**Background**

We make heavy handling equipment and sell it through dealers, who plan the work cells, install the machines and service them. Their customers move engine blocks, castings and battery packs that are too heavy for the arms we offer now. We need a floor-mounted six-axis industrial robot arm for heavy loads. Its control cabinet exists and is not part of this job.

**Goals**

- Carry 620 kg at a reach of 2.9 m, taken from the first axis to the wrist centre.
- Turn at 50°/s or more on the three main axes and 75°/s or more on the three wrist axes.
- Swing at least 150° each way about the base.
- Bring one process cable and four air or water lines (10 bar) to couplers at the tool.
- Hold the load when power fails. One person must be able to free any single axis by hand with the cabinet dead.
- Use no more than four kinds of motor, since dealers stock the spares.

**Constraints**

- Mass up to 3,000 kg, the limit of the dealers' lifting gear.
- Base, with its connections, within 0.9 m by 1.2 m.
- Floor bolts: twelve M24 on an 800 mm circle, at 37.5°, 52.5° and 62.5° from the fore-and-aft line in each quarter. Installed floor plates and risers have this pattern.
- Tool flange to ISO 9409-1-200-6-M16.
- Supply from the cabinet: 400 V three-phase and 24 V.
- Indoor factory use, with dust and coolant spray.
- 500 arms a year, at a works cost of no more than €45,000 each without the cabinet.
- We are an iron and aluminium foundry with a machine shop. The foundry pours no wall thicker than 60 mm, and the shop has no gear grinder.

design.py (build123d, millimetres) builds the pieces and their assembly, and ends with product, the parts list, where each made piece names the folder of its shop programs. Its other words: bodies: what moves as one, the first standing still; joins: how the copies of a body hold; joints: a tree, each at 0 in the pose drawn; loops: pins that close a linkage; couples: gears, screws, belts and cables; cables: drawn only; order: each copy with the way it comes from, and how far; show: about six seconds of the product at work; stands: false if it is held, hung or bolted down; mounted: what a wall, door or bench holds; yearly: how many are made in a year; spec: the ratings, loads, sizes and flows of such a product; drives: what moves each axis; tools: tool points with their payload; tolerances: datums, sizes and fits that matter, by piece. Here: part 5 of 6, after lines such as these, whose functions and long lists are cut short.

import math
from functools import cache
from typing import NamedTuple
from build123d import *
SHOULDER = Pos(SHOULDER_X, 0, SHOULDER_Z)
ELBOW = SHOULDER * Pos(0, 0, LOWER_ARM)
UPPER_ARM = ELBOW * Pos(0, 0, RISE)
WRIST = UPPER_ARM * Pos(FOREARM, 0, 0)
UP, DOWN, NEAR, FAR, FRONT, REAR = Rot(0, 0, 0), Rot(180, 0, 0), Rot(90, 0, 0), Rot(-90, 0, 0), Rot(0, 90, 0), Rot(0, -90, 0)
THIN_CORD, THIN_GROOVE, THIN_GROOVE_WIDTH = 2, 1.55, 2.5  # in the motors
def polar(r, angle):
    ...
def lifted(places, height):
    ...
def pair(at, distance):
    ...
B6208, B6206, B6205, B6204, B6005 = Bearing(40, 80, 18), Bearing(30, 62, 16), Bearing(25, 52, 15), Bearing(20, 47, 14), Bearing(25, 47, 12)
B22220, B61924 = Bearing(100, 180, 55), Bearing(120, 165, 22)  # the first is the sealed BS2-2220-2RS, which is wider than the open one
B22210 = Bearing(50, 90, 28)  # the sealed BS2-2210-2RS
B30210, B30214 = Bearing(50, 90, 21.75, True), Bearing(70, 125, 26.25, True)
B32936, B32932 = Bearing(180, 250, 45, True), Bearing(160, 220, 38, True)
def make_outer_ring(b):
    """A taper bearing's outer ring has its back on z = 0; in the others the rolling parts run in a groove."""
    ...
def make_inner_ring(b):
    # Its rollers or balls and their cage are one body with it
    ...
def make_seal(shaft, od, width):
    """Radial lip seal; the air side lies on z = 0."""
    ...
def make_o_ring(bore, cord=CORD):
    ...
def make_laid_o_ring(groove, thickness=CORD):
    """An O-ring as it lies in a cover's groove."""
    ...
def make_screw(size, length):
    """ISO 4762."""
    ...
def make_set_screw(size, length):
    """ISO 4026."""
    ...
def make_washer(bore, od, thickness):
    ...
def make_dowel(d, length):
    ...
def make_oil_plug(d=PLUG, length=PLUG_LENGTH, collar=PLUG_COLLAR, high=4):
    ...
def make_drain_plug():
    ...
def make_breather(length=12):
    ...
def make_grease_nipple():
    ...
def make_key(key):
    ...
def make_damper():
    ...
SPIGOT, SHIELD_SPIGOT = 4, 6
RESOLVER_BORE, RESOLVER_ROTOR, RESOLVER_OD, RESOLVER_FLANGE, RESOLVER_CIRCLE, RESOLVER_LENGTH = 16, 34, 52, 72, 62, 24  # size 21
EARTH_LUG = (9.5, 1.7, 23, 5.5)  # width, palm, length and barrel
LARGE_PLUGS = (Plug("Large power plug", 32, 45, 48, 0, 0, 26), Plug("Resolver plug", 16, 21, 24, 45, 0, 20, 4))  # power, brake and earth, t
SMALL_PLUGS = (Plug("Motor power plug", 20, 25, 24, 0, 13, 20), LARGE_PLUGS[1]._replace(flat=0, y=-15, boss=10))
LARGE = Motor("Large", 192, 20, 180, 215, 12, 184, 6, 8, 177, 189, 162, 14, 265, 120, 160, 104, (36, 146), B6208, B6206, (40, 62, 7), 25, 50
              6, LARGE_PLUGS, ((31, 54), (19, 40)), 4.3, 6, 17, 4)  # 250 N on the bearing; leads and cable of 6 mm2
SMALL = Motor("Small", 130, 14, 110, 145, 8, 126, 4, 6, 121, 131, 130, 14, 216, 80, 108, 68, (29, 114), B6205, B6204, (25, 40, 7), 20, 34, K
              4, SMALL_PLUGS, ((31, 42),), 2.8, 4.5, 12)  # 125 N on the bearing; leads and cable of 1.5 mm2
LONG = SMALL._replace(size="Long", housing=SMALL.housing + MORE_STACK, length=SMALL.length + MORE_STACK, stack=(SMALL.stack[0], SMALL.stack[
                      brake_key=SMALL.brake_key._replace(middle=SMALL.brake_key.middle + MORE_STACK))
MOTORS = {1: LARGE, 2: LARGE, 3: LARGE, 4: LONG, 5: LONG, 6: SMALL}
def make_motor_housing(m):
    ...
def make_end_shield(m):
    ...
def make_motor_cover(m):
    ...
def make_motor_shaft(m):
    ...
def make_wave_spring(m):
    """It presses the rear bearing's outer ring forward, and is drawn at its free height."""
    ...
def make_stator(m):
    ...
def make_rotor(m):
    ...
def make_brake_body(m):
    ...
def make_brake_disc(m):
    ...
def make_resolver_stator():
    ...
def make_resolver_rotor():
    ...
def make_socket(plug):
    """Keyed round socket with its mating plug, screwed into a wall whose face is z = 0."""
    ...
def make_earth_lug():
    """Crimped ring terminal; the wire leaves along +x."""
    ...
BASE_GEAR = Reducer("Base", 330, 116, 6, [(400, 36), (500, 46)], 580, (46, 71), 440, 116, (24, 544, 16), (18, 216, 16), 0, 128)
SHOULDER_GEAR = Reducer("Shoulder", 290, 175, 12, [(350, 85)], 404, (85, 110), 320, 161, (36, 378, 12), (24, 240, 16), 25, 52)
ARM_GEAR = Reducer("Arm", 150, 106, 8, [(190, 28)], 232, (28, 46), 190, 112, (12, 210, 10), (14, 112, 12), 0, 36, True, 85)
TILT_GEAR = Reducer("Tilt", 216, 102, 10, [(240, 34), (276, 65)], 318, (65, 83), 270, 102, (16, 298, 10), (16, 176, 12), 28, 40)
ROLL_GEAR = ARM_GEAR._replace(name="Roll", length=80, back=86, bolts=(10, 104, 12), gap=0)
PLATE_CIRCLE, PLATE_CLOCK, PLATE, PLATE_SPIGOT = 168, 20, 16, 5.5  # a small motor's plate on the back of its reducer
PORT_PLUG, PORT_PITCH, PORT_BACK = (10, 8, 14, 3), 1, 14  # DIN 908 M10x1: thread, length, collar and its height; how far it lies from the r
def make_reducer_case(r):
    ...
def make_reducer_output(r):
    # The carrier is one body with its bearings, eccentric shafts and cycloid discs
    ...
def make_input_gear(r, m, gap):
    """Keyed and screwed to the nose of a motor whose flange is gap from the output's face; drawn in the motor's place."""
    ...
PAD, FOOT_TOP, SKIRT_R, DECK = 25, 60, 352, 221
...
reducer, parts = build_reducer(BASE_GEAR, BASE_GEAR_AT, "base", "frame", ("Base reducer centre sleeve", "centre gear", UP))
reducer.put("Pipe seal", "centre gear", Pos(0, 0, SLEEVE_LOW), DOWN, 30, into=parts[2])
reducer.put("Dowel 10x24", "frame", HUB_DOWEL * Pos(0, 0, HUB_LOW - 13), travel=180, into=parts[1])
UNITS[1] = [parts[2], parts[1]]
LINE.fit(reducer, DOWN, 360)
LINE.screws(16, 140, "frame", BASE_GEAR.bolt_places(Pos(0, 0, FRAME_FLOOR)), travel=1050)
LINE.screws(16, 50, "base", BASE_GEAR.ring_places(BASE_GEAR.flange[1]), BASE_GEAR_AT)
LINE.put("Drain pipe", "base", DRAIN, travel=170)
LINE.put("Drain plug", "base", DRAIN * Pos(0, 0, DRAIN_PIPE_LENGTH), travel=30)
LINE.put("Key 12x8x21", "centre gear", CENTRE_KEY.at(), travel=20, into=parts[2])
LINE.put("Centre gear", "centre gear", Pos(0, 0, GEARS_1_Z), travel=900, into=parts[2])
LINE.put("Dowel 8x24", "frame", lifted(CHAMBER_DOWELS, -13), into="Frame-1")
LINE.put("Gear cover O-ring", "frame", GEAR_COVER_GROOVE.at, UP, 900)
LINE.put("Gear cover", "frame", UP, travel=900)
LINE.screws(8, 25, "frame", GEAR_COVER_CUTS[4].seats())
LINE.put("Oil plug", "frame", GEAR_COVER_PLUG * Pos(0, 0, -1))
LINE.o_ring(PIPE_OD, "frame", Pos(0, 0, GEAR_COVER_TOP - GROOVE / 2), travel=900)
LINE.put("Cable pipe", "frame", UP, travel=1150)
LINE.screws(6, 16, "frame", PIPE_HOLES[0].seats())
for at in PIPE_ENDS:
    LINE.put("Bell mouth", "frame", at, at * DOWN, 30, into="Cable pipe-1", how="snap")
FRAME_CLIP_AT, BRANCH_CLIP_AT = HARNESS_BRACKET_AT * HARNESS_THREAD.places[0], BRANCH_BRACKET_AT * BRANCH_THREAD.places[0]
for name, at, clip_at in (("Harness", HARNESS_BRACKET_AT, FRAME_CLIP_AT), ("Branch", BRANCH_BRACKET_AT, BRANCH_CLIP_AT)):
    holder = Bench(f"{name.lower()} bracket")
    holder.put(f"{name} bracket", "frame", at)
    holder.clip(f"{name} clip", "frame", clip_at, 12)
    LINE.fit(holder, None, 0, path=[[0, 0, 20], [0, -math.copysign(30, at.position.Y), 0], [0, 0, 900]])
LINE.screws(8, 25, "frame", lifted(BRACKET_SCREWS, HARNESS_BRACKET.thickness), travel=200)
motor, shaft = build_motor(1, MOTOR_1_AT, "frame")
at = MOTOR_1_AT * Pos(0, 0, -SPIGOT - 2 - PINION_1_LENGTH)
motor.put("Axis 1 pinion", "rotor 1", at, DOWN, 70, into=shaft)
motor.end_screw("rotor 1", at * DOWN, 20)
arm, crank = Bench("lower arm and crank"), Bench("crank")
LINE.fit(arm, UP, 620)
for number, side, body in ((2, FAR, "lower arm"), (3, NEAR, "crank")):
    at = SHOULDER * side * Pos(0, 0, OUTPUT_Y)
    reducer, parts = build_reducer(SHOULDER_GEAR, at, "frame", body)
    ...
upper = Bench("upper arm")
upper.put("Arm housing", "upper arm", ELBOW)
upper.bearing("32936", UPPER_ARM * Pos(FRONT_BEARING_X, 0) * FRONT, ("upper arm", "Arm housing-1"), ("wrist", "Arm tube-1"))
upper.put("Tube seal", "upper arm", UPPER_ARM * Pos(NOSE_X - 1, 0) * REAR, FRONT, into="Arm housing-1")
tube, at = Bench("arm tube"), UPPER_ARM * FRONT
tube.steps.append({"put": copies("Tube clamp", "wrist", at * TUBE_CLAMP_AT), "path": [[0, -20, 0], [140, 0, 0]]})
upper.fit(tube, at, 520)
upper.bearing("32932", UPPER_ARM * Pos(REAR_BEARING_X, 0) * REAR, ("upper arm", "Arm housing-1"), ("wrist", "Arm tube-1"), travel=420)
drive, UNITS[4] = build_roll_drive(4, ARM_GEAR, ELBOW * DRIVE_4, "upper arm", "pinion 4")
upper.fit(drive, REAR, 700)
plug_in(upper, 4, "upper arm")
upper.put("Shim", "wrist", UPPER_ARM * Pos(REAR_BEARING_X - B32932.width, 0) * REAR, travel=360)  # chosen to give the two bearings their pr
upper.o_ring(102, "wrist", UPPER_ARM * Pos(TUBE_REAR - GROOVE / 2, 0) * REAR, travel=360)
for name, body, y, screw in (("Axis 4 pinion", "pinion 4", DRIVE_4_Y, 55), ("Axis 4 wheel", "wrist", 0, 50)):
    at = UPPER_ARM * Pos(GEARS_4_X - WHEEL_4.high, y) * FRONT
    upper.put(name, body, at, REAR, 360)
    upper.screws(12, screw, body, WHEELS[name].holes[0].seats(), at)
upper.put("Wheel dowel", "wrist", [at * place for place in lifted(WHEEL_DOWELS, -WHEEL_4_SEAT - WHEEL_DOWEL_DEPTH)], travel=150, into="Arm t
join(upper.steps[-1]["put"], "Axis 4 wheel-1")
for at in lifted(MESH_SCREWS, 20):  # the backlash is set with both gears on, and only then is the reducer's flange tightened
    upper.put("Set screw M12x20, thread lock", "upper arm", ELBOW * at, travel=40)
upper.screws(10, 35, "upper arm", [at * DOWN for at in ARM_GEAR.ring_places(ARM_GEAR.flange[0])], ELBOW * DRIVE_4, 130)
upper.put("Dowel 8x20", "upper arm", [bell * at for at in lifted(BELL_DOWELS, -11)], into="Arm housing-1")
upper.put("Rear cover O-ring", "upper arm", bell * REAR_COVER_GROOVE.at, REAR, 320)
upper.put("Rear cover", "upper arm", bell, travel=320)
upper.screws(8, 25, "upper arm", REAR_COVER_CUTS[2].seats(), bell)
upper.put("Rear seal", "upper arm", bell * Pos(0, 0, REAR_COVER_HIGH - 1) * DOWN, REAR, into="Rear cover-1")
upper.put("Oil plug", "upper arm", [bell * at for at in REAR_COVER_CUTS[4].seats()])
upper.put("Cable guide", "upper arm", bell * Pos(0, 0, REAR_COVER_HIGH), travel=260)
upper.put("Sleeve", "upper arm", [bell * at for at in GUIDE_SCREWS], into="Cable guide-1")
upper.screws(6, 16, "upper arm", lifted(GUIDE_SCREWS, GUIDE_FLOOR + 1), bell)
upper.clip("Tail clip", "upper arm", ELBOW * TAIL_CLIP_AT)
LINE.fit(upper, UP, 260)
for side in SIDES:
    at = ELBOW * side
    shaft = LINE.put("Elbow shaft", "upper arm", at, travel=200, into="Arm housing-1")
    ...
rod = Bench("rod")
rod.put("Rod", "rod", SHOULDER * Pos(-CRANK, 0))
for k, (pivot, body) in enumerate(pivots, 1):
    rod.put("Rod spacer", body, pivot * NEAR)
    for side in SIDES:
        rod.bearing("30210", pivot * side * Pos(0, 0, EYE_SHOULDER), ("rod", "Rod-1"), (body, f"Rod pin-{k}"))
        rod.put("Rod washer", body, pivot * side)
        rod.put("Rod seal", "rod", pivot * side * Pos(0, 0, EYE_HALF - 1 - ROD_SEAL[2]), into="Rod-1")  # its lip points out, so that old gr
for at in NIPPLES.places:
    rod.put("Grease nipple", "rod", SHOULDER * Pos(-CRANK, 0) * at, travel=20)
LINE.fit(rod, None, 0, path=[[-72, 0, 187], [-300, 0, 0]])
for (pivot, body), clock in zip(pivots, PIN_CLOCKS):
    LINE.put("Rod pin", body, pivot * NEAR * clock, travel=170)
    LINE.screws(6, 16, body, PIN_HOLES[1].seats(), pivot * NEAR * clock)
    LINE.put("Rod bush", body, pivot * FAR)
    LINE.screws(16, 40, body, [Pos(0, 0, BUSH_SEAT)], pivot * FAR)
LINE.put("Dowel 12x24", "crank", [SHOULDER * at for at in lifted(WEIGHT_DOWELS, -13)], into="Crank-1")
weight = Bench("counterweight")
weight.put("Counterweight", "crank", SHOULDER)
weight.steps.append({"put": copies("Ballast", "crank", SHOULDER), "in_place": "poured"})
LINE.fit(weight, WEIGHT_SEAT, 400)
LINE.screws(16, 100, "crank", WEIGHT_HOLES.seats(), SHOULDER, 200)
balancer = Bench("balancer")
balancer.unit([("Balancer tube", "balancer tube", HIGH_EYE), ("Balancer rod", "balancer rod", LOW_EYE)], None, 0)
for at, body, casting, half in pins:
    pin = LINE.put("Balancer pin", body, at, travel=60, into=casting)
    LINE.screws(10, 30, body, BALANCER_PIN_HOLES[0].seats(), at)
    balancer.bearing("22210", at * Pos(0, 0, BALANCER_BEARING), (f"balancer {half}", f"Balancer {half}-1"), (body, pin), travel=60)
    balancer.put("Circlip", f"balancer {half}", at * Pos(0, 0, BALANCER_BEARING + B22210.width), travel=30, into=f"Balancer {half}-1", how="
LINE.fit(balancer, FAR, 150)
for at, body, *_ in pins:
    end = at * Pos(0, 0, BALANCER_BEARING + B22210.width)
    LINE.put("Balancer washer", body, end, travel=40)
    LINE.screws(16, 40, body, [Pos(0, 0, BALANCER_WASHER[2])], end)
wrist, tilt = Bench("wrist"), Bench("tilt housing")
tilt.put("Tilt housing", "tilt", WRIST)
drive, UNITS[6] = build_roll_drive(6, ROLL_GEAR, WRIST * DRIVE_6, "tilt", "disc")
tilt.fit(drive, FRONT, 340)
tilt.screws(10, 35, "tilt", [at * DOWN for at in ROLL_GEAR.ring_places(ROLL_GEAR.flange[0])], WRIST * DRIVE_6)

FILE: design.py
for port in TILT_PORTS:
    tilt.put("Oil plug", "tilt", WRIST * port.seats()[0], travel=30)
plug_in(tilt, 6, "tilt")
wrist.put("Wrist housing", "wrist", WRIST)
for at in lifted(WRIST_BUFFERS, -1):
    wrist.put("Buffer", "wrist", WRIST * at, travel=30)
wrist.fit(tilt, FRONT, 340)
at = WRIST * TILT_GEAR_AT

reducer, parts = build_reducer(TILT_GEAR, at, "wrist", "tilt", ("Tilt reducer input shaft", "wheel 5", WRIST * NEAR))
UNITS[5] = [parts[2], parts[1]]
wrist.fit(reducer, NEAR, 120)
wrist.screws(10, 30, "wrist", TILT_GEAR.case_holes().seats(), at)
wrist.screws(12, 90, "tilt", TILT_GEAR.through_holes().seats(), at)
wrist.put("Wrist support shaft", "tilt", WRIST * FAR, into="Tilt housing-1")
wrist.screws(6, 20, "tilt", WRIST_SHAFT_HOLES.seats(), WRIST * FAR)
wrist.bearing("61924", WRIST * FAR * Pos(0, 0, WRIST_BEARING_Y), ("wrist", "Wrist housing-1"), ("tilt", "Wrist support shaft-1"))
motor, shaft = build_motor(5, WRIST * MOTOR_5_AT, "wrist")
fit_motor(wrist, motor, 5, "wrist", 400)
plug_in(wrist, 5, "wrist")
at = MOTOR_AT[5] * Pos(0, 0, -SPIGOT - 2 - PINION_5_LENGTH)
wrist.put("Axis 5 pinion", "rotor 5", at, NEAR, into=shaft)
wrist.end_screw("rotor 5", at * DOWN, 40)
wrist.put("Key 10x8x20", "wheel 5", WRIST * NEAR * WHEEL_5_KEY.at(), travel=20, into=parts[2])
wrist.put("Axis 5 wheel", "wheel 5", WRIST * NEAR * Pos(0, 0, GEARS_5_Y))
wrist.end_screw("wheel 5", WRIST * NEAR * Pos(0, 0, GEARS_5_Y + WHEEL_5.high), 20)
at = WRIST * IDLER_AT
wrist.put("Idler pin", "wrist", at, into="Wrist housing-1")
idler = Bench("idler")
idler.put("Axis 5 idler", "idler 5", at * Pos(0, 0, IDLER_BEARINGS) * meshed(IDLER_5, 0, True))
idler.bearing("6005", at * Pos(0, 0, IDLER_BEARINGS), ("idler 5", "Axis 5 idler-1"), ("wrist", "Idler pin-1"), at * DOWN)
idler.put("Support ring", "wrist", at * Pos(0, 0, IDLER_BEARINGS + B6005.width))
idler.bearing("6005", at * Pos(0, 0, IDLER_END - B6005.width), ("idler 5", "Axis 5 idler-1"), ("wrist", "Idler pin-1"))
wrist.fit(idler, at, 100)
wrist.put("Idler washer", "wrist", at * Pos(0, 0, IDLER_END))
wrist.screws(10, 20, "wrist", [Pos(0, 0, IDLER_END + 2.5)], at)
at = WRIST * COVER_FACE
wrist.put("Dowel 10x24", "wrist", [at * place for place in lifted(COVER_DOWELS, -13)], into="Wrist housing-1")
wrist.put("Oval cover O-ring", "wrist", at * OVAL_COVER_GROOVE.at, at)
wrist.put("Oval cover", "wrist", at)
wrist.screws(10, 30, "wrist", OVAL_COVER_CUTS[1].seats(), at)
wrist.put("Oil plug", "wrist", [at * place for place in OVAL_COVER_CUTS[3].seats()])
wrist.clip("Wrist clip", "wrist", WRIST * WRIST_CLIP_AT, 12)
TILT_CLIP_AT = WRIST * FAR * COIL_THREAD.places[0]
wrist.clip("Wrist clip", "tilt", TILT_CLIP_AT, 12)
wrist.put("Cable cover O-ring", "wrist", WRIST * FAR_FACE * CABLE_COVER_GROOVE.at, WRIST * FAR_FACE)
wrist.put("Cable cover", "wrist", WRIST * FAR_FACE)
wrist.screws(6, 20, "wrist", CABLE_COVER_CUTS[1].seats(), WRIST * FAR_FACE)
wrist.put("Grommet", "wrist", WRIST * FAR_FACE * HOSE_OUTLET, travel=50, into="Cable cover-1")
LINE.fit(wrist, FRONT, 60)
for side in (-1, 1):
    LINE.screws(12, 40, "wrist", [at for at in TUBE_CUTS[2].seats() if at.position.X * side > 0], UPPER_ARM * FRONT, aside=[0, 0, -350 * side])

# turning disc and tool
at = WRIST * FRONT
LINE.put("Turning disc", "disc", at)
LINE.screws(12, 45, "disc", DISC_CUTS[2].seats(), at)
for place in lifted(DISC_WINDOWS, -2):
    LINE.put("Grommet", "disc", at * place, travel=50, into="Turning disc-1")
LINE.put("Dowel 12x24", "disc", at * TOOL_PIN * Pos(0, 0, -13), into="Turning disc-1")
tool = Bench("tool")
tool.put("Tool adapter", "disc", at)
tool.put("Dowel 8x20", "disc", at * BLOCK_PIN * Pos(0, 0, -9), into="Tool adapter-1")
tool.put("Tool block", "disc", at)
tool.screws(16, 70, "disc", [Pos(0, 0, BLOCK_START - 16) * DOWN], at, 280)
for place in COUPLERS:
    tool.put("Tool coupler", "disc", at * place)
    tool.screws(6, 30, "disc", pair(place * Pos(10, 0, COUPLER[2] - 16), 44), at)
LINE.fit(tool, FRONT, 60)
LINE.screws(16, 65, "disc", ADAPTER_HOLES[0].seats(), at)

# connector box, boards and the hoses' holders
LINE.put("Connector box", "base", UP, REAR)
LINE.screws(10, 30, "base", lifted(BOX_SCREWS, BOX_PAD), aside=[0, 0, 160])
LINE.put("Box drain", "base", BOX_DRAIN.seats(), travel=20)
for piece, at, size in (("Measuring board", MEASURING_AT, MEASURING_BOARD), ("Brake release board", BRAKE_AT, BRAKE_BOARD)):
    LINE.put(piece, "base", at, travel=200)
    LINE.screws(3, 8, "base", lifted(board_holes(size), BOARD), at, 200, locked=False)
LINE.put("Battery", "base", BATTERY_AT, travel=200)
LINE.screws(3, 8, "base", pair(Pos(0, 0, 2), BATTERY_EARS), BATTERY_AT, 200, locked=False)
LINE.earth("base", EARTH_POST, 200)
LINE.clip("Box clip", "base", BOX_CLIP_AT, 12, 200)
LINE.put("Hose fitting", "base", BASE_FITTINGS, travel=60)
for piece, at in (("Motor power socket", POWER_AT), ("Wrist power socket", WRIST_POWER_AT)):
    LINE.put(piece, "base", at, travel=50)
    LINE.screws(4, 14, "base", lifted(POWER_SCREWS, POWER_FLANGE), at)
for k, at in enumerate(BUTTONS, 1):
    LINE.unit([("Brake button", "base", at), ("Brake button cap", f"brake button {k}", at)], at, 40)
for piece, (_, at) in zip(("Signal socket", "Process socket"), BASE_SOCKETS):
    LINE.put(piece, "base", at, travel=50)
LINE.put("Lid seal", "base", BOX_GROOVE.at, travel=30)
LINE.put("Box lid", "base", Pos(0, 0, NECK_TOP), travel=30)
LINE.screws(5, 12, "base", lifted(LID_FRONT + LID_REAR, LID), locked=False)
LINE.put("Bottom plate", "base", Pos(0, 0, PAD - SOLE), DOWN, 20)
LINE.put("Countersunk screw M6x16, thread lock", "base", lifted(SOLE_SCREWS, SOLE), travel=22)
at = SHOULDER * HOSE_FOOT_AT * Rot(0, 0, 90)
LINE.put("Hose bracket", "lower arm", at)
LINE.screws(8, 20, "lower arm", pair(Pos(0, 0, HOSE_BRACKET.thickness), HOSE_FOOT), SHOULDER * HOSE_FOOT_AT)
build_hose_ring(LINE, "lower arm", SHOULDER * HOSE_RING_AT, 30)
at = ELBOW * TOP_PAD
LINE.put("Holder plate", "upper arm", at)
LINE.screws(8, 20, "upper arm", pair(Pos(0, 0, HOLDER_PLATE.thickness) * Rot(0, 0, 90), 50), at)
build_hose_ring(LINE, "upper arm", at * HOLDER_RING_AT, 20)
build_hose_ring(LINE, "wrist", WRIST * FAR_FACE * WRIST_RING_AT, 30)
at = ELBOW * SIDE_PAD
LINE.put("Valve bracket", "upper arm", at)
LINE.screws(8, 20, "upper arm", pair(Pos(0, 0, VALVE_BRACKET.thickness), 50), at)
FITTINGS = [at * VALVE_BRACKET.leg_at() * Pos(x, y) * DOWN for x, y, _ in VALVE_BRACKET.leg_holes]
LINE.put("Hose fitting", "upper arm", FITTINGS, travel=60)
LINE.put("Fitting nut", "upper arm", [place * DOWN * Pos(0, 0, VALVE_BRACKET.thickness) for place in FITTINGS], travel=45)


CABLES = []
X, Y, Z = Vector(1, 0, 0), Vector(0, 1, 0), Vector(0, 0, 1)
BLACK, RED, BLUE, GREEN, YELLOW, EARTH = "black rubber", "#a3202e plastic", "#3563c4 plastic", "#5fae35 plastic", "#c8c838 plastic", "#9bc53d plastic"
RESOLVER_PLUGS, LINK_PLUG, BATTERY_PLUG = [(22 * k - 55, -35) for k in range(6)], (-30, 38), (48, 38)  # on the measuring board
BRAKE_IN_PLUG, BRAKE_OUT_PLUG, BUTTON_PLUGS = (-46, 22), (30, -26), [*((15 * k - 24, 12) for k in range(6)), (-22, 24)]  # on the brake release board


def via(body, at, *stops):
    """Stops (place, heading) on one body, given in the frame 'at'."""
    return [(body, (at * Pos(point)).position, (Plane(at).from_local_coords(heading) - at.position).normalized()) for point, heading in stops]


def beside(stops, u, v, side=Y):
    """One strand of a bundle: u along 'side', which is carried along the way, and v square to it."""
    strand = []
    for body, point, ahead in stops:
        side = (side - ahead * side.dot(ahead)).normalized()
        strand.append((body, point + side * u + ahead.cross(side) * v, ahead))
    return strand


def bends(body, points, radius):
    """The stops that round the inner corners of a way, each to that radius or to the most that its legs allow."""
    legs = [b - a for a, b in zip(points, points[1:])]
    turns = [0, *(math.radians(a.get_angle(b)) for a, b in zip(legs, legs[1:])), 0]
    room = [leg.length / (math.tan(a / 2) + math.tan(b / 2)) for leg, a, b in zip(legs, turns, turns[1:])]
    stops = []
    for k, angle in enumerate(turns[1:-1], 1):
        r, come, count = min(radius, *room[k - 1:k + 1]), legs[k - 1].normalized(), math.ceil(angle / 0.6)
        inward, start = (legs[k] - come * legs[k].dot(come)).normalized(), points[k] - come * r * math.tan(angle / 2)
        stops += [(body, start + (come * math.sin(a) + inward * (1 - math.cos(a))) * r, come * math.cos(a) + inward * math.sin(a)) for a in (angle * n / count for n in range(count + 1))]
    return stops


def cable(d, finish, *runs, name=""):
    """runs: lists of stops. A tuple between two of them lays the way from one to the next: straight on by its first number, round its corners, and straight in by its last."""
    stops = []
    for run, following in zip(runs, [*runs[1:], None]):
        if isinstance(run, tuple):
            (body, start, leaving), (_, end, arriving), (out, *turns, back) = stops.pop(), following[0], run
            points = [start, *[start + leaving * out] * bool(out), *(Vector(c.position if isinstance(c, Location) else c) for c in turns), *[end - arriving * back] * bool(back), end]
            run = [(body, start, (points[1] - start).normalized()), *(stop for stop in bends(body, points, 8 * d) if (stop[1] - end).length > d / 2)]
        for stop in run:
            if not stops or (stop[1] - stops[-1][1]).length > d / 2:
                stops.append(stop)
    CABLES.append({**({"name": name} if name else {}), "d": d, "finish": finish, "through": [[body, [round(v, 2) for v in point], [round(v, 3) for v in heading]] for body, point, heading in stops]})


def into_motor(number, k):
    """Into a motor's power plug (0) or resolver plug (1)."""
    m = MOTORS[number]
    return via(MOTOR_BODY[number], MOTOR_AT[number] * m.sockets()[k].seats()[0], ((0, 0, m.plugs[k].length), -Z))


def into_lug(body, at):
    width, _, length, barrel = EARTH_LUG
    return via(body, at, ((length - width / 2, 0, barrel / 2), -X))


def off_board(at, plug, heading=Z):
    return via("base", at, ((*plug, BOARD), heading))


def behind_socket(at, u=0, v=0):
    return via("base", at, ((u, v, -SOCKET_DEPTH), -Z))


def through_clip(body, at, d, heading=Y):
    return via(body, at * clip_eye(d), (heading * -8, heading), (heading * 8, heading))


def motor_leads(number, m):
    """Under the cover: three phases, earth and brake from the power socket, thermistor and resolver from the other."""
    body, at, winding = MOTOR_BODY[number], MOTOR_AT[number], m.stack[1] + m.stack[0] - m.front_wall - 2
    power, signal = (at * Rot(0, 0, plug.flat) * Pos(9 - m.across / 2 - plug.boss, plug.y, m.back() + plug.z) for plug in m.plugs)
    pole = lambda socket, y, z: via(body, socket, ((0, y, z), X))
    for hole, (d, socket, y) in zip(m.lead_holes(), [(m.lead, power, k * (m.lead + 0.5)) for k in (-1, 0, 1)] + [(THIN, signal, 0)]):
        cable(d, BLACK, pole(socket, y, -3), (0, m.back() + m.plugs[socket is signal].z - 3 - winding), via(body, at * hole, ((0, 0, winding - m.back()), -Z)))
    high = m.plugs[0].thread / 4 + 1
    cable(m.lead, EARTH, pole(power, high - 1, high), (0, power * Pos(2.9 * m.lead, high + 1, high), 3.9 * m.lead), into_lug(body, at * m.earth()))
    wall = m.across / 2 + 1 - math.sqrt(m.brake[0] ** 2 / 4 - (m.plugs[0].y - 6) ** 2)
    cable(THIN, BLACK, pole(power, -6, high - 1), via(body, power, ((wall, -6, high - 1), X)))
    rim = at * Rot(0, 0, m.plugs[1].flat - math.degrees(math.asin(m.plugs[1].y / (m.brake[0] / 2 + 3.5))))
    cable(THIN, BLACK, pole(signal, 0, 2), (0, rim * Pos(-m.brake[0] / 2 - 3.5, 0, m.back() + m.plugs[1].z + 2), m.brake[0] / 2 + 3.5 - RESOLVER_OD / 2), via(body, rim, ((-RESOLVER_OD / 2, 0, m.brake_end() + 14), X)))


# The harness is clamped in the box and high on the frame, and twists between them; it is clamped again in the lower arm, on the tail, in the tube and in the wrist.
# Over the pipe it parts into two free bows: the cables of motors 1 and 3 go to the near clip, and all else to the far one.
MOTOR_BODY = {1: "frame", 2: "frame", 3: "frame", 4: "upper arm", 5: "wrist", 6: "tilt"}
THIN, SIGNAL, PROCESS, HOSE, LASHING = 2.5, 7, 16, 10, 4  # diameters
TWISTING = "torsion-rated robot {}, for +-360 degrees a metre"
UP_THE_PIPE = via("base", UP, ((0, 0, PIPE_LOW + 42), Z)) + via("frame", UP, ((0, 0, GEAR_COVER_TOP - 8), Z))
BOW_START, BOW_RADIUS, BOW_CLEAR = 425, 80, 530  # the height at which the bows part, and that at which the far one has come out from under the crank
FAR_CLIP, NEAR_CLIP = through_clip("frame", FRAME_CLIP_AT, HARNESS_CLIP), through_clip("frame", BRANCH_CLIP_AT, BRANCH_CLIP)
FAR_KNEE, NEAR_KNEE = (clip[0][1] - clip[0][2] * back for clip, back in ((FAR_CLIP, 70), (NEAR_CLIP, 135)))
FAR_BOW = bends("frame", [UP_THE_PIPE[1][1], Z * BOW_START, Vector(FAR_KNEE.X, FAR_KNEE.Y, BOW_CLEAR), FAR_KNEE, FAR_CLIP[0][1]], BOW_RADIUS) + FAR_CLIP
NEAR_BOW = bends("frame", [UP_THE_PIPE[1][1], Z * BOW_START, NEAR_KNEE, NEAR_CLIP[0][1]], BOW_RADIUS) + NEAR_CLIP
UP_THE_ARM = via("frame", UP, ((160, 124, 755), (0.85, -0.2, 1))) + via("lower arm", SHOULDER, ((65, 70, 160), (0.45, 0, 1)))
BEHIND_THE_ELBOW = (through_clip("lower arm", SHOULDER * ARM_CLIP_AT, ARM_CLIP) + via("lower arm", SHOULDER, ((96, 40, 770), (0, -1, 0.55)), ((85, -70, 935), (-0.2, 0, 1)), ((20, -20, 1075), (-0.6, 0.4, 1)))
                    + via("upper arm", ELBOW, ((-112, -10, -50), (-0.15, -0.1, 1)), ((-100, -12, 70), (0.35, 0.2, 1)), ((-48, 55, 143), (0.25, 1, 0.15)), ((-40, 100, 146), Y)))
REAR_LOOP = via("upper arm", ELBOW, ((-560, 118, 72), (-1, -0.1, 0.9)), ((-606, 72, 190), (0.1, -0.55, 1)), ((-545, 18, 270), (1, -0.4, 0.5)))
THROUGH_THE_TUBE = via("upper arm", UPPER_ARM, ((-425, 0, 0), X), ((-290, 0, 0), X)) + via("wrist", UPPER_ARM, ((TUBE_CLAMP_AT.position.Z - 10, 0, 0), X), ((TUBE_FRONT - 20, 0, 0), X))
TO_THE_FAR_SIDE = via("wrist", WRIST, ((-590, 22, 0), (1, 0.55, 0)), ((-512, 110, 0), (0.55, 1, 0)))
# Motor 6's cables lie in a flat coil under the cable cover, which axis 5 winds up and lets out like a clock's spring
COIL = (through_clip("wrist", WRIST * WRIST_CLIP_AT, WRIST_CLIP, -Y)
        + [stop for k, r in enumerate((112, 112, 112, 108, 102, 94, 86, 78, 72)) for stop in via("wrist" if k < 5 else "tilt", WRIST * FAR_FACE * Rot(0, 0, 45 * k - 90), ((r, 0, 14), (-0.1 * (k > 2), 1, 0)))]
        + via("tilt", TILT_CLIP_AT * clip_eye(WRIST_CLIP), *[((x - 42, y - 8, rise), (-y, x, 0)) for rise, (x, y) in ((5, polar(42, 210)), (4, polar(42, 260)), (2, polar(42, 310)))])
        + through_clip("tilt", TILT_CLIP_AT, WRIST_CLIP))
# Where each strand lies: in the box's clip, on the bottom plate (across, and its height), and in the pipe. Each motor has a power and a resolver cable.
IN_THE_TRUNK = {1: (((-8, -14.5), (-8.5, 9), (-7, -8)), ((-10.5, 18.5), (-26.5, 21), (-5.5, 23.5))), 2: (((8.5, -14), (8.5, 9), (9.5, -12)), ((-3.5, 21), (-8.5, 25), (-0.5, 19))),
                3: (((-16.5, 0.5), (-25.5, 9), (-19, 4)), ((-17, 12.5), (-33, 18.5), (-18.5, 16))), 4: (((-6, 10.5), (-17, 21), (-9.5, 15)), ((3.5, 21), (8.5, 25), (4, 24))),
                5: (((0, 0), (0, 21), (-2, 5.5)), ((10, 19), (26.5, 21), (10.5, 22))), 6: (((6.5, 10), (17, 21), (7, 13)), ((17, 12), (33, 18.5), (17, 17.5)))}
PROCESS_SLOTS, HOSE_SLOTS = ((17, 0.5), (25, 9), (19, 6)), ((22, -6.5), (1.5, -23), (-8, -21.5), (-20.5, -9.5))
IN_THE_BOW = {1: ((5, -7), (-10, -7.5)), 2: ((15, -3), (18.5, 8.5)), 3: ((-5, 7), (10, 7.5)), 4: ((-8, 16), (1, 20)), 5: ((-12, 4.5), (8, 18.5)), 6: ((5, 9.5), (14, 14.5)),
              "process": (-1.5, -5.5), "hoses": ((10, -16), (0, -18.5), (-10, -16), (-15.5, -7))}  # and where it lies in its clip on the frame
ROUND_THE_PROCESS = {5: (146, 186), 6: (66, 106), "hoses": (222, 266, 318, 4)}  # their angles in the round bundle that goes on to the wrist


def trunk(d, in_box, on_plate, in_pipe):
    """A strand from the box's clip, flat under the reducer and up the pipe."""
    rising, z = beside(UP_THE_PIPE, *in_pipe), PAD + on_plate[1]
    flat, top = via("base", UP, ((-250, on_plate[0], z), X), ((-150, on_plate[0], z), X)), rising[0][1]
    return beside(through_clip("base", BOX_CLIP_AT, BOX_CLIP, -Y), *in_box) + flat + bends("base", [flat[1][1], Vector(top.X, top.Y, z), top], 3.3 * d) + rising


def bow(way, in_pipe, in_clip):
    """A strand from the pipe to its clip; it changes its place in the bundle after the first bend."""
    return beside(way, *in_pipe)[:3] + beside(way, *in_clip)[3:]


def to_the_wrist(angle, d, spread=26):
    """A strand from the tail's clip round the loop behind the housing, where it may stand off the others, and through the tube."""
    way_on = through_clip("upper arm", ELBOW * TAIL_CLIP_AT, TAIL_CLIP) + REAR_LOOP + THROUGH_THE_TUBE
    tight, loose = (beside(way_on, *polar(r * (angle is not None), angle or 0)) for r in ((TAIL_CLIP - d) / 2, spread))
    return tight[:2] + loose[2:5] + tight[5:]


for number, slots in IN_THE_TRUNK.items():
    m = MOTORS[number]
    for k, strand in enumerate(slots):
        d, u = SIGNAL if k else m.cable, strand[0][0]
        if k:
            x, y, _ = (MEASURING_AT * Pos(RESOLVER_PLUGS[number - 1])).position
            start = [off_board(MEASURING_AT, RESOLVER_PLUGS[number - 1]), (0, (x, y, 170 - 8 * number), (x - 22, u - 30, 170 - 8 * number), 50)]
        else:
            start = [behind_socket(POWER_AT if number < 4 else WRIST_POWER_AT, 0, 2 * u if number < 4 else 3.5 * u)]
        if number == 1:
            way_on = [(25, (215, -200, 520), (305, -140, 570), 0)] if k else [(24, 62)]
        elif number < 4:
            out = 1 if number == 2 else -1
            cheek = via("frame", UP, ((104 - 10 * k, 326 * out, 681 - 15 * k), (0, out, 0.55)))
            end = (45, (80, 540 * out, 900), (120, 577 * out, 1060), 60) if (number, k) == (2, 1) else (45, (118, 450 * out, 770), 50) if k else (62, 68)
            way_on = [((96 if number == 2 else 76) - 16 * k, 66), cheek, end]
        else:
            slot_at = polar((ARM_CLIP - d) / 2 if k else 7.5, 120 * number + 60 * k)
            way_on = [beside(beside(UP_THE_ARM, 0, 19) + BEHIND_THE_ELBOW, *slot_at)]
            if number == 4:
                way_on.append((45, 48))
            else:
                angle = ROUND_THE_PROCESS[number][k]
                way_on += [(60, ELBOW * Pos(-170, 160 + slot_at[0], 60 + slot_at[1]), 70), to_the_wrist(angle, d)]
            if number == 5:  # they stay beside the bundle until it has turned away
                way_on.append((105, 32))
            if number == 6:
                way_on += [beside(TO_THE_FAR_SIDE, 26 - 52 * k, 0, Z), (85, WRIST * Pos(-330, 192 - 8 * k, 50 - 30 * k), 50), beside(COIL, -m.cable / 2 if k else SIGNAL / 2, 0), (14, 72)]
        to_the_clip = bow(NEAR_BOW if number in (1, 3) else FAR_BOW, strand[2], IN_THE_BOW[number][k])
        cable(d, BLACK, *start, trunk(d, *strand), to_the_clip, *way_on, into_motor(number, k), name=TWISTING.format("resolver cable" if k else "servo cable"))
    motor_leads(number, m)
for at, u in ((POWER_AT, 46), (WRIST_POWER_AT, 46)):
    cable(4.3, EARTH, behind_socket(at, -10, u), (16, 18), into_lug("base", EARTH_POST))

cable(SIGNAL, BLACK, behind_socket(SIGNAL_AT), (28, 27), off_board(MEASURING_AT, LINK_PLUG, -Z))
for k, colour in enumerate((RED, BLACK)):
    cable(2, colour, via("base", BATTERY_AT, ((-BATTERY[0] / 2, 0, 8 + 3 * k), -X)), (30, (-520, 40, 54 + 3 * k), (-570, -40, 54 + 3 * k), 30), off_board(MEASURING_AT, (BATTERY_PLUG[0] + 2.5 * k - 1.25, BATTERY_PLUG[1]), -Z))
for plug, u, v in ((BRAKE_IN_PLUG, -8, 34), (BRAKE_OUT_PLUG, 8, 34)):  # the brakes' two supplies, and the six pairs that join the motors' cables
    cable(6, BLACK, behind_socket(WRIST_POWER_AT, u, v), (24 if u < 0 else 60, 80 + u), off_board(BRAKE_AT, plug, -Z))
for at, plug in zip(BUTTONS, BUTTON_PLUGS):
    cable(5, BLACK, via("base", at, ((0, 0, -BUTTON_DEPTH), -Z)), (22, 32), off_board(BRAKE_AT, plug, -Z))

# the dress pack: a process cable and four hoses up to the outer hose, and on through the arm tube and a second outer hose round the wrist to the tool
HOSE_START = via("lower arm", SHOULDER, ((138, -275, 560), (-0.2, 0, 1)))
HOSE_END = via("upper arm", ELBOW * TOP_PAD * HOLDER_RING_AT * HOOP_SPLIT, ((0, 0, 0), Y), ((0, 30, 0), Y))
INTO_THE_HOSE = beside(UP_THE_ARM, 0, -19) + via("lower arm", SHOULDER, ((125, -75, 500), (0, -0.9, 1)), ((114, -190, 618), (-0.12, -0.9, 1)), ((103, -256, 725), (-0.2, -0.25, 1)))
DOWN_THE_FAR_SIDE = HOSE_END[1:] + via("upper arm", ELBOW, ((238, 170, 420), (0.15, 0.25, -1)), ((368, 180, 255), (0.6, 0, -1)), ((332, 168, 134), (-1, 0, -0.2)))
TO_THE_REAR = via("upper arm", ELBOW, ((-10, 250, 70), (-1, 0.1, -0.15)), ((-230, 180, 36), (-1, -0.5, -0.1)))
cable(PROCESS, BLACK, behind_socket(PROCESS_AT), (52, 60), trunk(PROCESS, *PROCESS_SLOTS), bow(FAR_BOW, PROCESS_SLOTS[2], IN_THE_BOW["process"]), INTO_THE_HOSE, name=TWISTING.format("process cable"))
cable(78, BLACK, HOSE_START, via("lower arm", SHOULDER, ((90, -266, 766), (-0.24, 0.03, 1))), via("lower arm", SHOULDER * HOSE_RING_AT * HOOP_SPLIT, ((0, 0, 0), Y)),
      via("upper arm", ELBOW, ((51, -264, 235), (0.4, 0.15, 1)), ((140, -208, 392), (0.72, 0.7, 1))), HOSE_END)
WRIST_HOSE_START = via("wrist", WRIST * FAR_FACE * WRIST_RING_AT * HOOP_SPLIT, ((0, 25, 0), -Y))
cable(66, BLACK, WRIST_HOSE_START, via("wrist", WRIST, ((-130, 300, -35), (1, -0.05, -0.4)), ((30, 266, -150), (1, -0.35, -0.85))), via("tilt", WRIST, ((192, 184, -234), (1, -0.6, 0))),
      via("disc", WRIST * FRONT * DISC_WINDOWS[1], ((0, 0, -15), -Z)))
ALONG_THE_TOOL = via("disc", WRIST * FRONT * DISC_WINDOWS[0], ((0, 0, -20), Z)) + via("disc", WRIST, ((385, -184, 44), (1, -0.1, -0.2)), ((535, -134, 16), (1, 0.35, -0.12)), ((660, -100, 0), (1, 0.15, -0.1)))
INTO_THE_WRIST_HOSE = TO_THE_FAR_SIDE + via("wrist", WRIST * FAR_FACE * HOSE_OUTLET, ((-2, 0, -8), (0.45, 0, 1))) + WRIST_HOSE_START
cable(PROCESS, BLACK, DOWN_THE_FAR_SIDE[:-1], via("upper arm", ELBOW, ((325, 222, 135), (-1, 0.3, -0.45)), ((170, 250, 108), (-1, 0.05, -0.12))), TO_THE_REAR, to_the_wrist(None, PROCESS), INTO_THE_WRIST_HOSE)
for k, (finish, source, fitting, angle) in enumerate(zip((BLACK, RED, GREEN, BLUE), BASE_FITTINGS, FITTINGS, ROUND_THE_PROCESS["hoses"])):
    (u, v), (across, back), (du, dv), low = polar(11, 90 * k), HOSE_SLOTS[k], polar(14, angle), PAD + 8
    cable(HOSE, finish, via("base", source, ((0, 0, -42), -Z)), (50, (120 + 12 * k, 130, low), 60 + 12 * k), bends("base", [Vector(100, across, low), Vector(-back, across, low), Vector(-back, across, 100)], 3.5 * HOSE),
          beside(UP_THE_PIPE, across, back), bow(FAR_BOW, HOSE_SLOTS[k], IN_THE_BOW["hoses"][k]), beside(INTO_THE_HOSE, *polar(13.5, -22.5 - 45 * k)), name=TWISTING.format("hose of polyurethane, 10 bar"))
    outlet, inlet = via("upper arm", fitting, ((0, 0, 50), -Z), ((0, 0, -42), -Z))
    cable(13, finish, beside(DOWN_THE_FAR_SIDE, 1.5 * u, 1.5 * v, X), [outlet])
    cable(HOSE, finish, [inlet], beside(TO_THE_REAR, du, dv), to_the_wrist(angle, HOSE, 38), beside(INTO_THE_WRIST_HOSE, *polar(14, angle - 90), Z))
    strand = beside(via("disc", WRIST * FRONT * DISC_WINDOWS[1], ((0, 0, -15), -Z)) + ALONG_THE_TOOL, 1.1 * u, 1.1 * v, X)
    if finish in (RED, BLUE):  # the air lines loop under the block
        cable(13, finish, strand, beside(via("disc", WRIST, ((722, -84, -70), (0.15, 0.35, -1)), ((690, -15, -118), (-0.7, 1, -0.1))), 0, 0.6 * v), (50, 50),
              via("disc", WRIST * FRONT * COUPLERS[1], ((COUPLER[0] / 2, 0.8 * v, COUPLER[2] / 2), -X)))
    else:
        cable(13, finish, strand, via("disc", WRIST * FRONT * COUPLERS[0], ((20 + u, -COUPLER[1] / 2, COUPLER[2] / 2), Y)))
for k, finish in enumerate((BLACK, YELLOW, BLACK, BLACK)):  # sensor leads, in a bow over the block
    u, v = polar(19, 45 + 90 * k)
    cable(9, finish, beside(via("disc", WRIST * FRONT * DISC_WINDOWS[1], ((0, 0, -15), -Z)) + ALONG_THE_TOOL, u, v, X)[:-1],
          via("disc", WRIST, ((625, -85 + 6 * k, 40 + 6 * k), (1, 0.6, 0.55)), ((715, -20 + 10 * k, 104 - 3 * k), (1, 0.15, 0.2))), (45, 42), via("disc", WRIST * FRONT * COUPLERS[0], ((-COUPLER[0] / 2, 8 * k - 12, 10), X)))
for (body, point, heading), bundle, turns in zip(ALONG_THE_TOOL[1:], (47, 47, 37), (6, 6, 2)):
    cable(LASHING, BLACK, via(body, Location(Plane(point, z_dir=heading)), *[((*polar((bundle + LASHING) / 2, 45 * k), LASHING * (k / 8 - turns / 2)), (*polar(1, 45 * k + 90), 0)) for k in range(8 * turns + 1)]))


def placed(piece, shape):
    return [place * shape for place in PLACES[piece]]


if __name__ == "__main__":
    assembly = Compound(children=[
        *placed("Base", make_base()),  # Base
        *placed("Foot pad", make_plate(FOOT_PAD, PAD_THREADS)),  # Foot pad
        *placed("Anchor washer", make_washer(25, 50, 4)),  # Anchor washer
        *placed("Anchor bolt", make_screw(24, 60)),  # Anchor bolt
        *placed("Breather", make_breather()),  # Breather
        *placed("Stop buffer", make_buffer(*STOP_BUFFER)),  # Stop buffer
        *placed("Axis 1 seal", make_seal(*HUB_SEAL)),  # Axis 1 seal
        *placed("Frame", make_frame()),  # Frame
        *placed("Stop pin", make_turned(STOP_PIN)),  # Stop pin
        *placed("Set screw M10x16, thread lock", make_set_screw(10, 16)),  # Set screw M10x16, thread lock
        *placed("Damper", make_damper()),  # Damper
        *placed("Screw M8x20, thread lock", make_screw(8, 20)),  # Screw M8x20, thread lock
        *placed("Slewing ring inner", make_slewing_inner()),  # Slewing ring inner
        *placed("Slewing ring outer", make_slewing_outer()),  # Slewing ring outer
        *placed("Slewing ring seal", make_seal(RING_SEAL[0] - 2 * LIP_PRELOAD, *RING_SEAL[1:])),  # Slewing ring seal
        *placed("Screw M12x55, thread lock", make_screw(12, 55)),  # Screw M12x55, thread lock
        *placed("Screw M12x40, thread lock", make_screw(12, 40)),  # Screw M12x40, thread lock
        *placed("Base reducer case", make_reducer_case(BASE_GEAR)),  # Base reducer case
        *placed("Base reducer output", make_reducer_output(BASE_GEAR)),  # Base reducer output
        *placed("Base reducer centre sleeve", make_centre_sleeve()),  # Base reducer centre sleeve
        *placed("O-ring 495x3", make_o_ring(495)),  # O-ring 495x3
        *placed("Pipe seal", make_seal(*PIPE_SEAL)),  # Pipe seal
        *placed("Dowel 10x24", make_dowel(10, 24)),  # Dowel 10x24
        *placed("Axis 1 hub", make_turned(HUB, *HUB_HOLES)),  # Axis 1 hub
        *placed("Screw M16x50, thread lock", make_screw(16, 50)),  # Screw M16x50, thread lock
        *placed("Screw M16x140, thread lock", make_screw(16, 140)),  # Screw M16x140, thread lock
        *placed("Drain pipe", make_drain_pipe()),  # Drain pipe
        *placed("Drain plug", make_drain_plug()),  # Drain plug
        *placed("Key 12x8x21", make_key(CENTRE_KEY)),  # Key 12x8x21
        *placed("Centre gear", make_wheel("Centre gear")),  # Centre gear
        *placed("Dowel 8x24", make_dowel(8, 24)),  # Dowel 8x24
        *placed("Gear cover O-ring", make_laid_o_ring(GEAR_COVER_GROOVE)),  # Gear cover O-ring
        *placed("Gear cover", make_gear_cover()),  # Gear cover
        *placed("Screw M8x25, thread lock", make_screw(8, 25)),  # Screw M8x25, thread lock
        *placed("Oil plug", make_oil_plug()),  # Oil plug
        *placed("O-ring 96x3", make_o_ring(96)),  # O-ring 96x3
        *placed("Cable pipe", make_cable_pipe()),  # Cable pipe
        *placed("Screw M6x16, thread lock", make_screw(6, 16)),  # Screw M6x16, thread lock
        *placed("Bell mouth", make_bell_mouth()),  # Bell mouth
        *placed("Harness bracket", make_bracket(HARNESS_BRACKET, HARNESS_THREAD)),  # Harness bracket
        *placed("Harness clip", make_clip(HARNESS_CLIP)),  # Harness clip
        *placed("Screw M6x12, thread lock", make_screw(6, 12)),  # Screw M6x12, thread lock
        *placed("Branch bracket", make_bracket(BRANCH_BRACKET, BRANCH_THREAD)),  # Branch bracket
        *placed("Branch clip", make_clip(BRANCH_CLIP)),  # Branch clip
        *placed("Large motor housing", make_motor_housing(LARGE)),  # Large motor housing
        *placed("Large stator", make_stator(LARGE)),  # Large stator
        *placed("Set screw M6x10, thread lock", make_set_screw(6, 10)),  # Set screw M6x10, thread lock
        *placed("Large motor seal", make_seal(*LARGE.seal)),  # Large motor seal
        *placed("Large motor shaft", make_motor_shaft(LARGE)),  # Large motor shaft
        *placed("Large rotor", make_rotor(LARGE)),  # Large rotor
        *placed("Bearing 6208 outer ring", make_outer_ring(B6208)),  # Bearing 6208 outer ring
        *placed("Bearing 6208 inner ring", make_inner_ring(B6208)),  # Bearing 6208 inner ring
        *placed("Bearing 6206 outer ring", make_outer_ring(B6206)),  # Bearing 6206 outer ring
        *placed("Bearing 6206 inner ring", make_inner_ring(B6206)),  # Bearing 6206 inner ring
        *placed("Large wave spring", make_wave_spring(LARGE)),  # Large wave spring
        *placed("O-ring 160x2", make_o_ring(LARGE.stator, THIN_CORD)),  # O-ring 160x2
        *placed("Large end shield", make_end_shield(LARGE)),  # Large end shield
        *placed("Earth lug", make_earth_lug()),  # Earth lug
        *placed("Screw M5x10", make_screw(5, 10)),  # Screw M5x10
        *placed("Key 8x7x25", make_key(LARGE.brake_key)),  # Key 8x7x25
        *placed("Large brake body", make_brake_body(LARGE)),  # Large brake body
        *placed("Large brake disc", make_brake_disc(LARGE)),  # Large brake disc
        *placed("Screw M6x40, thread lock", make_screw(6, 40)),  # Screw M6x40, thread lock
        *placed("Resolver stator", make_resolver_stator()),  # Resolver stator
        *placed("Resolver rotor", make_resolver_rotor()),  # Resolver rotor
        *placed("Screw M4x10, thread lock", make_screw(4, 10)),  # Screw M4x10, thread lock
        *placed("Resolver washer", make_washer(5.3, 20, 1.5)),  # Resolver washer
        *placed("Screw M5x12, thread lock", make_screw(5, 12)),  # Screw M5x12, thread lock
        *placed("Large cover O-ring", make_laid_o_ring(LARGE.cover_groove(), THIN_CORD)),  # Large cover O-ring
        *placed("Large motor cover", make_motor_cover(LARGE)),  # Large motor cover
        *placed("Screw M6x50, thread lock", make_screw(6, 50)),  # Screw M6x50, thread lock
        *placed("Key 10x8x45", make_key(LARGE.nose)),  # Key 10x8x45
        *placed("Axis 1 pinion", make_wheel("Axis 1 pinion")),  # Axis 1 pinion
        *placed("End washer", make_washer(*END_WASHER)),  # End washer
        *placed("O-ring 174x3", make_o_ring(174)),  # O-ring 174x3
        *placed("Screw M12x35, thread lock", make_screw(12, 35)),  # Screw M12x35, thread lock
        *placed("Large power plug", make_socket(LARGE_PLUGS[0])),  # Large power plug
        *placed("Resolver plug", make_socket(LARGE_PLUGS[1])),  # Resolver plug
        *placed("Lower arm", make_lower_arm()),  # Lower arm
        *placed("Crank", make_crank()),  # Crank
        *placed("Support shaft", make_turned(SUPPORT_SHAFT, *SUPPORT_HOLES)),  # Support shaft
        *placed("Screw M10x30, thread lock", make_screw(10, 30)),  # Screw M10x30, thread lock
        *placed("Bearing 22220 outer ring", make_outer_ring(B22220)),  # Bearing 22220 outer ring
        *placed("Bearing 22220 inner ring", make_inner_ring(B22220)),  # Bearing 22220 inner ring
        *placed("Bearing retainer", make_plate(RETAINER)),  # Bearing retainer
        *placed("Arm clip", make_clip(ARM_CLIP)),  # Arm clip
        *placed("Shoulder reducer case", make_reducer_case(SHOULDER_GEAR)),  # Shoulder reducer case
        *placed("Shoulder reducer output", make_reducer_output(SHOULDER_GEAR)),  # Shoulder reducer output
        *placed("O-ring 345x3", make_o_ring(345)),  # O-ring 345x3
        *placed("O-ring 315x3", make_o_ring(315)),  # O-ring 315x3
        *placed("Screw M16x180, thread lock", make_screw(16, 180)),  # Screw M16x180, thread lock
        *placed("Motor flange", make_motor_flange()),  # Motor flange
        *placed("Screw M12x70, thread lock", make_screw(12, 70)),  # Screw M12x70, thread lock
        *placed("Shoulder reducer input gear", make_input_gear(SHOULDER_GEAR, LARGE, FLANGE_PAD)),  # Shoulder reducer input gear
        *placed("Screw M8x35, thread lock", make_screw(8, 35)),  # Screw M8x35, thread lock
        *placed("Arm housing", make_arm_housing()),  # Arm housing
        *placed("Bearing 32936 outer ring", make_outer_ring(B32936)),  # Bearing 32936 outer ring
        *placed("Bearing 32936 inner ring", make_inner_ring(B32936)),  # Bearing 32936 inner ring
        *placed("Tube seal", make_seal(*FRONT_SEAL)),  # Tube seal
        *placed("Arm tube", make_tube()),  # Arm tube
        *placed("Tube clamp", make_tube_clamp()),  # Tube clamp
        *placed("Bearing 32932 outer ring", make_outer_ring(B32932)),  # Bearing 32932 outer ring
        *placed("Bearing 32932 inner ring", make_inner_ring(B32932)),  # Bearing 32932 inner ring
        *placed("Arm reducer case", make_reducer_case(ARM_GEAR)),  # Arm reducer case
        *placed("Arm reducer output", make_reducer_output(ARM_GEAR)),  # Arm reducer output
        *placed("O-ring 185x3", make_o_ring(185)),  # O-ring 185x3
        *placed("Reducer plug", make_oil_plug(*PORT_PLUG)),  # Reducer plug
        *placed("O-ring 150x3", make_o_ring(150)),  # O-ring 150x3
        *placed("Motor plate", make_turned(MOTOR_PLATE, *MOTOR_PLATE_HOLES)),  # Motor plate
        *placed("Small motor housing", make_motor_housing(SMALL)),  # Small motor housing
        *placed("Small stator", make_stator(SMALL)),  # Small stator
        *placed("Small motor seal", make_seal(*SMALL.seal)),  # Small motor seal
        *placed("Small motor shaft", make_motor_shaft(SMALL)),  # Small motor shaft
        *placed("Small rotor", make_rotor(SMALL)),  # Small rotor
        *placed("Long motor housing", make_motor_housing(LONG)),  # Long motor housing
        *placed("Long stator", make_stator(LONG)),  # Long stator
        *placed("Long motor shaft", make_motor_shaft(LONG)),  # Long motor shaft
        *placed("Long rotor", make_rotor(LONG)),  # Long rotor
        *placed("Bearing 6205 outer ring", make_outer_ring(B6205)),  # Bearing 6205 outer ring
        *placed("Bearing 6205 inner ring", make_inner_ring(B6205)),  # Bearing 6205 inner ring
        *placed("Bearing 6204 outer ring", make_outer_ring(B6204)),  # Bearing 6204 outer ring
        *placed("Bearing 6204 inner ring", make_inner_ring(B6204)),  # Bearing 6204 inner ring
        *placed("Small wave spring", make_wave_spring(SMALL)),  # Small wave spring
        *placed("O-ring 108x2", make_o_ring(SMALL.stator, THIN_CORD)),  # O-ring 108x2
        *placed("Small end shield", make_end_shield(SMALL)),  # Small end shield
        *placed("Key 6x6x18", make_key(SMALL.brake_key)),  # Key 6x6x18
        *placed("Small brake body", make_brake_body(SMALL)),  # Small brake body
        *placed("Small brake disc", make_brake_disc(SMALL)),  # Small brake disc
        *placed("Small cover O-ring", make_laid_o_ring(SMALL.cover_groove(), THIN_CORD)),  # Small cover O-ring
        *placed("Small motor cover", make_motor_cover(SMALL)),  # Small motor cover
        *placed("Screw M4x40, thread lock", make_screw(4, 40)),  # Screw M4x40, thread lock
        *placed("Key 6x6x32", make_key(SMALL.nose)),  # Key 6x6x32

        *placed("Arm reducer input gear", make_input_gear(ARM_GEAR, LONG, ARM_GEAR.back + PLATE)),  # Arm reducer input gear
        *placed("O-ring 104x3", make_o_ring(104)),  # O-ring 104x3
        *placed("Screw M10x35, thread lock", make_screw(10, 35)),  # Screw M10x35, thread lock
        *placed("Set screw M12x20, thread lock", make_set_screw(12, 20)),  # Set screw M12x20, thread lock
        *placed("Motor power plug", make_socket(SMALL_PLUGS[0])),  # Motor power plug
        *placed("Shim", make_washer(160.2, 180, 1)),  # Shim
        *placed("O-ring 102x3", make_o_ring(102)),  # O-ring 102x3
        *placed("Axis 4 pinion", make_wheel("Axis 4 pinion")),  # Axis 4 pinion
        *placed("Axis 4 wheel", make_wheel("Axis 4 wheel")),  # Axis 4 wheel
        *placed("Screw M12x50, thread lock", make_screw(12, 50)),  # Screw M12x50, thread lock
        *placed("Wheel dowel", make_wheel_dowel()),  # Wheel dowel
        *placed("Dowel 8x20", make_dowel(8, 20)),  # Dowel 8x20
        *placed("Rear cover O-ring", make_laid_o_ring(REAR_COVER_GROOVE)),  # Rear cover O-ring
        *placed("Rear cover", make_rear_cover()),  # Rear cover
        *placed("Rear seal", make_seal(*REAR_SEAL)),  # Rear seal
        *placed("Cable guide", make_cable_guide()),  # Cable guide
        *placed("Sleeve", make_turned(SLEEVE)),  # Sleeve
        *placed("Tail clip", make_clip(TAIL_CLIP)),  # Tail clip
        *placed("Elbow shaft", make_turned(ELBOW_SHAFT)),  # Elbow shaft
        *placed("Screw M16x100, thread lock", make_screw(16, 100)),  # Screw M16x100, thread lock
        *placed("Elbow seal", make_seal(*ELBOW_SEAL)),  # Elbow seal
        *placed("Bearing 30214 outer ring", make_outer_ring(B30214)),  # Bearing 30214 outer ring
        *placed("Bearing 30214 inner ring", make_inner_ring(B30214)),  # Bearing 30214 inner ring
        *placed("Lock nut, thread lock", make_lock_nut()),  # Lock nut, thread lock
        *placed("Elbow cap", make_turned(ELBOW_CAP, *CAP_HOLES)),  # Elbow cap
        *placed("Screw M5x14, thread lock", make_screw(5, 14)),  # Screw M5x14, thread lock
        *placed("Rod", make_rod()),  # Rod
        *placed("Rod spacer", make_turned(ROD_SPACER)),  # Rod spacer
        *placed("Bearing 30210 outer ring", make_outer_ring(B30210)),  # Bearing 30210 outer ring
        *placed("Bearing 30210 inner ring", make_inner_ring(B30210)),  # Bearing 30210 inner ring
        *placed("Rod washer", make_turned(ROD_WASHER)),  # Rod washer
        *placed("Rod seal", make_seal(*ROD_SEAL)),  # Rod seal
        *placed("Grease nipple", make_grease_nipple()),  # Grease nipple
        *placed("Rod pin", make_turned(ROD_PIN, *PIN_HOLES)),  # Rod pin
        *placed("Rod bush", make_turned(ROD_BUSH)),  # Rod bush
        *placed("Screw M16x40, thread lock", make_screw(16, 40)),  # Screw M16x40, thread lock
        *placed("Balancer pin", make_turned(BALANCER_PIN, *BALANCER_PIN_HOLES)),  # Balancer pin
        *placed("Balancer tube", make_balancer_tube()),  # Balancer tube
        *placed("Balancer rod", make_balancer_rod()),  # Balancer rod
        *placed("Bearing 22210 outer ring", make_outer_ring(B22210)),  # Bearing 22210 outer ring
        *placed("Bearing 22210 inner ring", make_inner_ring(B22210)),  # Bearing 22210 inner ring
        *placed("Circlip", make_circlip()),  # Circlip
        *placed("Balancer washer", make_washer(*BALANCER_WASHER)),  # Balancer washer
        *placed("Dowel 12x24", make_dowel(12, 24)),  # Dowel 12x24
        *placed("Counterweight", make_counterweight()),  # Counterweight
        *placed("Ballast", make_ballast()),  # Ballast
        *placed("Tilt housing", make_tilt_housing()),  # Tilt housing
        *placed("Roll reducer case", make_reducer_case(ROLL_GEAR)),  # Roll reducer case
        *placed("Roll reducer output", make_reducer_output(ROLL_GEAR)),  # Roll reducer output
        *placed("Roll reducer input gear", make_input_gear(ROLL_GEAR, SMALL, ROLL_GEAR.back + PLATE)),  # Roll reducer input gear
        *placed("Wrist housing", make_wrist_housing()),  # Wrist housing
        *placed("Buffer", make_buffer(*WRIST_BUFFER)),  # Buffer
        *placed("Tilt reducer case", make_reducer_case(TILT_GEAR)),  # Tilt reducer case
        *placed("Tilt reducer output", make_reducer_output(TILT_GEAR)),  # Tilt reducer output
        *placed("Tilt reducer input shaft", make_tilt_input()),  # Tilt reducer input shaft
        *placed("O-ring 271x3", make_o_ring(271)),  # O-ring 271x3
        *placed("Screw M12x90, thread lock", make_screw(12, 90)),  # Screw M12x90, thread lock
        *placed("Wrist support shaft", make_turned(WRIST_SHAFT, WRIST_SHAFT_HOLES, COIL_THREAD)),  # Wrist support shaft
        *placed("Bearing 61924 outer ring", make_outer_ring(B61924)),  # Bearing 61924 outer ring
        *placed("Bearing 61924 inner ring", make_inner_ring(B61924)),  # Bearing 61924 inner ring
        *placed("Axis 5 pinion", make_wheel("Axis 5 pinion")),  # Axis 5 pinion
        *placed("Screw M8x40, thread lock", make_screw(8, 40)),  # Screw M8x40, thread lock
        *placed("Key 10x8x20", make_key(WHEEL_5_KEY)),  # Key 10x8x20
        *placed("Axis 5 wheel", make_wheel("Axis 5 wheel")),  # Axis 5 wheel
        *placed("Idler pin", make_turned(IDLER_PIN, *IDLER_PIN_HOLES)),  # Idler pin
        *placed("Axis 5 idler", make_wheel("Axis 5 idler")),  # Axis 5 idler
        *placed("Bearing 6005 outer ring", make_outer_ring(B6005)),  # Bearing 6005 outer ring
        *placed("Bearing 6005 inner ring", make_inner_ring(B6005)),  # Bearing 6005 inner ring
        *placed("Support ring", make_washer(25.1, 35, 2)),  # Support ring
        *placed("Idler washer", make_washer(10.5, 30, 2.5)),  # Idler washer
        *placed("Screw M10x20, thread lock", make_screw(10, 20)),  # Screw M10x20, thread lock
        *placed("Oval cover O-ring", make_laid_o_ring(OVAL_COVER_GROOVE)),  # Oval cover O-ring
        *placed("Oval cover", make_oval_cover()),  # Oval cover
        *placed("Wrist clip", make_clip(WRIST_CLIP)),  # Wrist clip
        *placed("Cable cover O-ring", make_laid_o_ring(CABLE_COVER_GROOVE, THIN_CORD)),  # Cable cover O-ring
        *placed("Cable cover", make_cable_cover()),  # Cable cover
        *placed("Screw M6x20, thread lock", make_screw(6, 20)),  # Screw M6x20, thread lock
        *placed("Grommet", make_grommet()),  # Grommet
        *placed("Turning disc", make_turning_disc()),  # Turning disc
        *placed("Screw M12x45, thread lock", make_screw(12, 45)),  # Screw M12x45, thread lock
        *placed("Tool adapter", make_turned(TOOL_ADAPTER, *ADAPTER_HOLES)),  # Tool adapter
        *placed("Tool block", make_tool_block()),  # Tool block
        *placed("Screw M16x70, thread lock", make_screw(16, 70)),  # Screw M16x70, thread lock
        *placed("Tool coupler", make_coupler()),  # Tool coupler
        *placed("Screw M6x30, thread lock", make_screw(6, 30)),  # Screw M6x30, thread lock
        *placed("Screw M16x65, thread lock", make_screw(16, 65)),  # Screw M16x65, thread lock
        *placed("Connector box", make_connector_box()),  # Connector box
        *placed("Box drain", make_breather(8)),  # Box drain
        *placed("Measuring board", make_board(MEASURING_BOARD)),  # Measuring board
        *placed("Screw M3x8", make_screw(3, 8)),  # Screw M3x8
        *placed("Brake release board", make_board(BRAKE_BOARD)),  # Brake release board
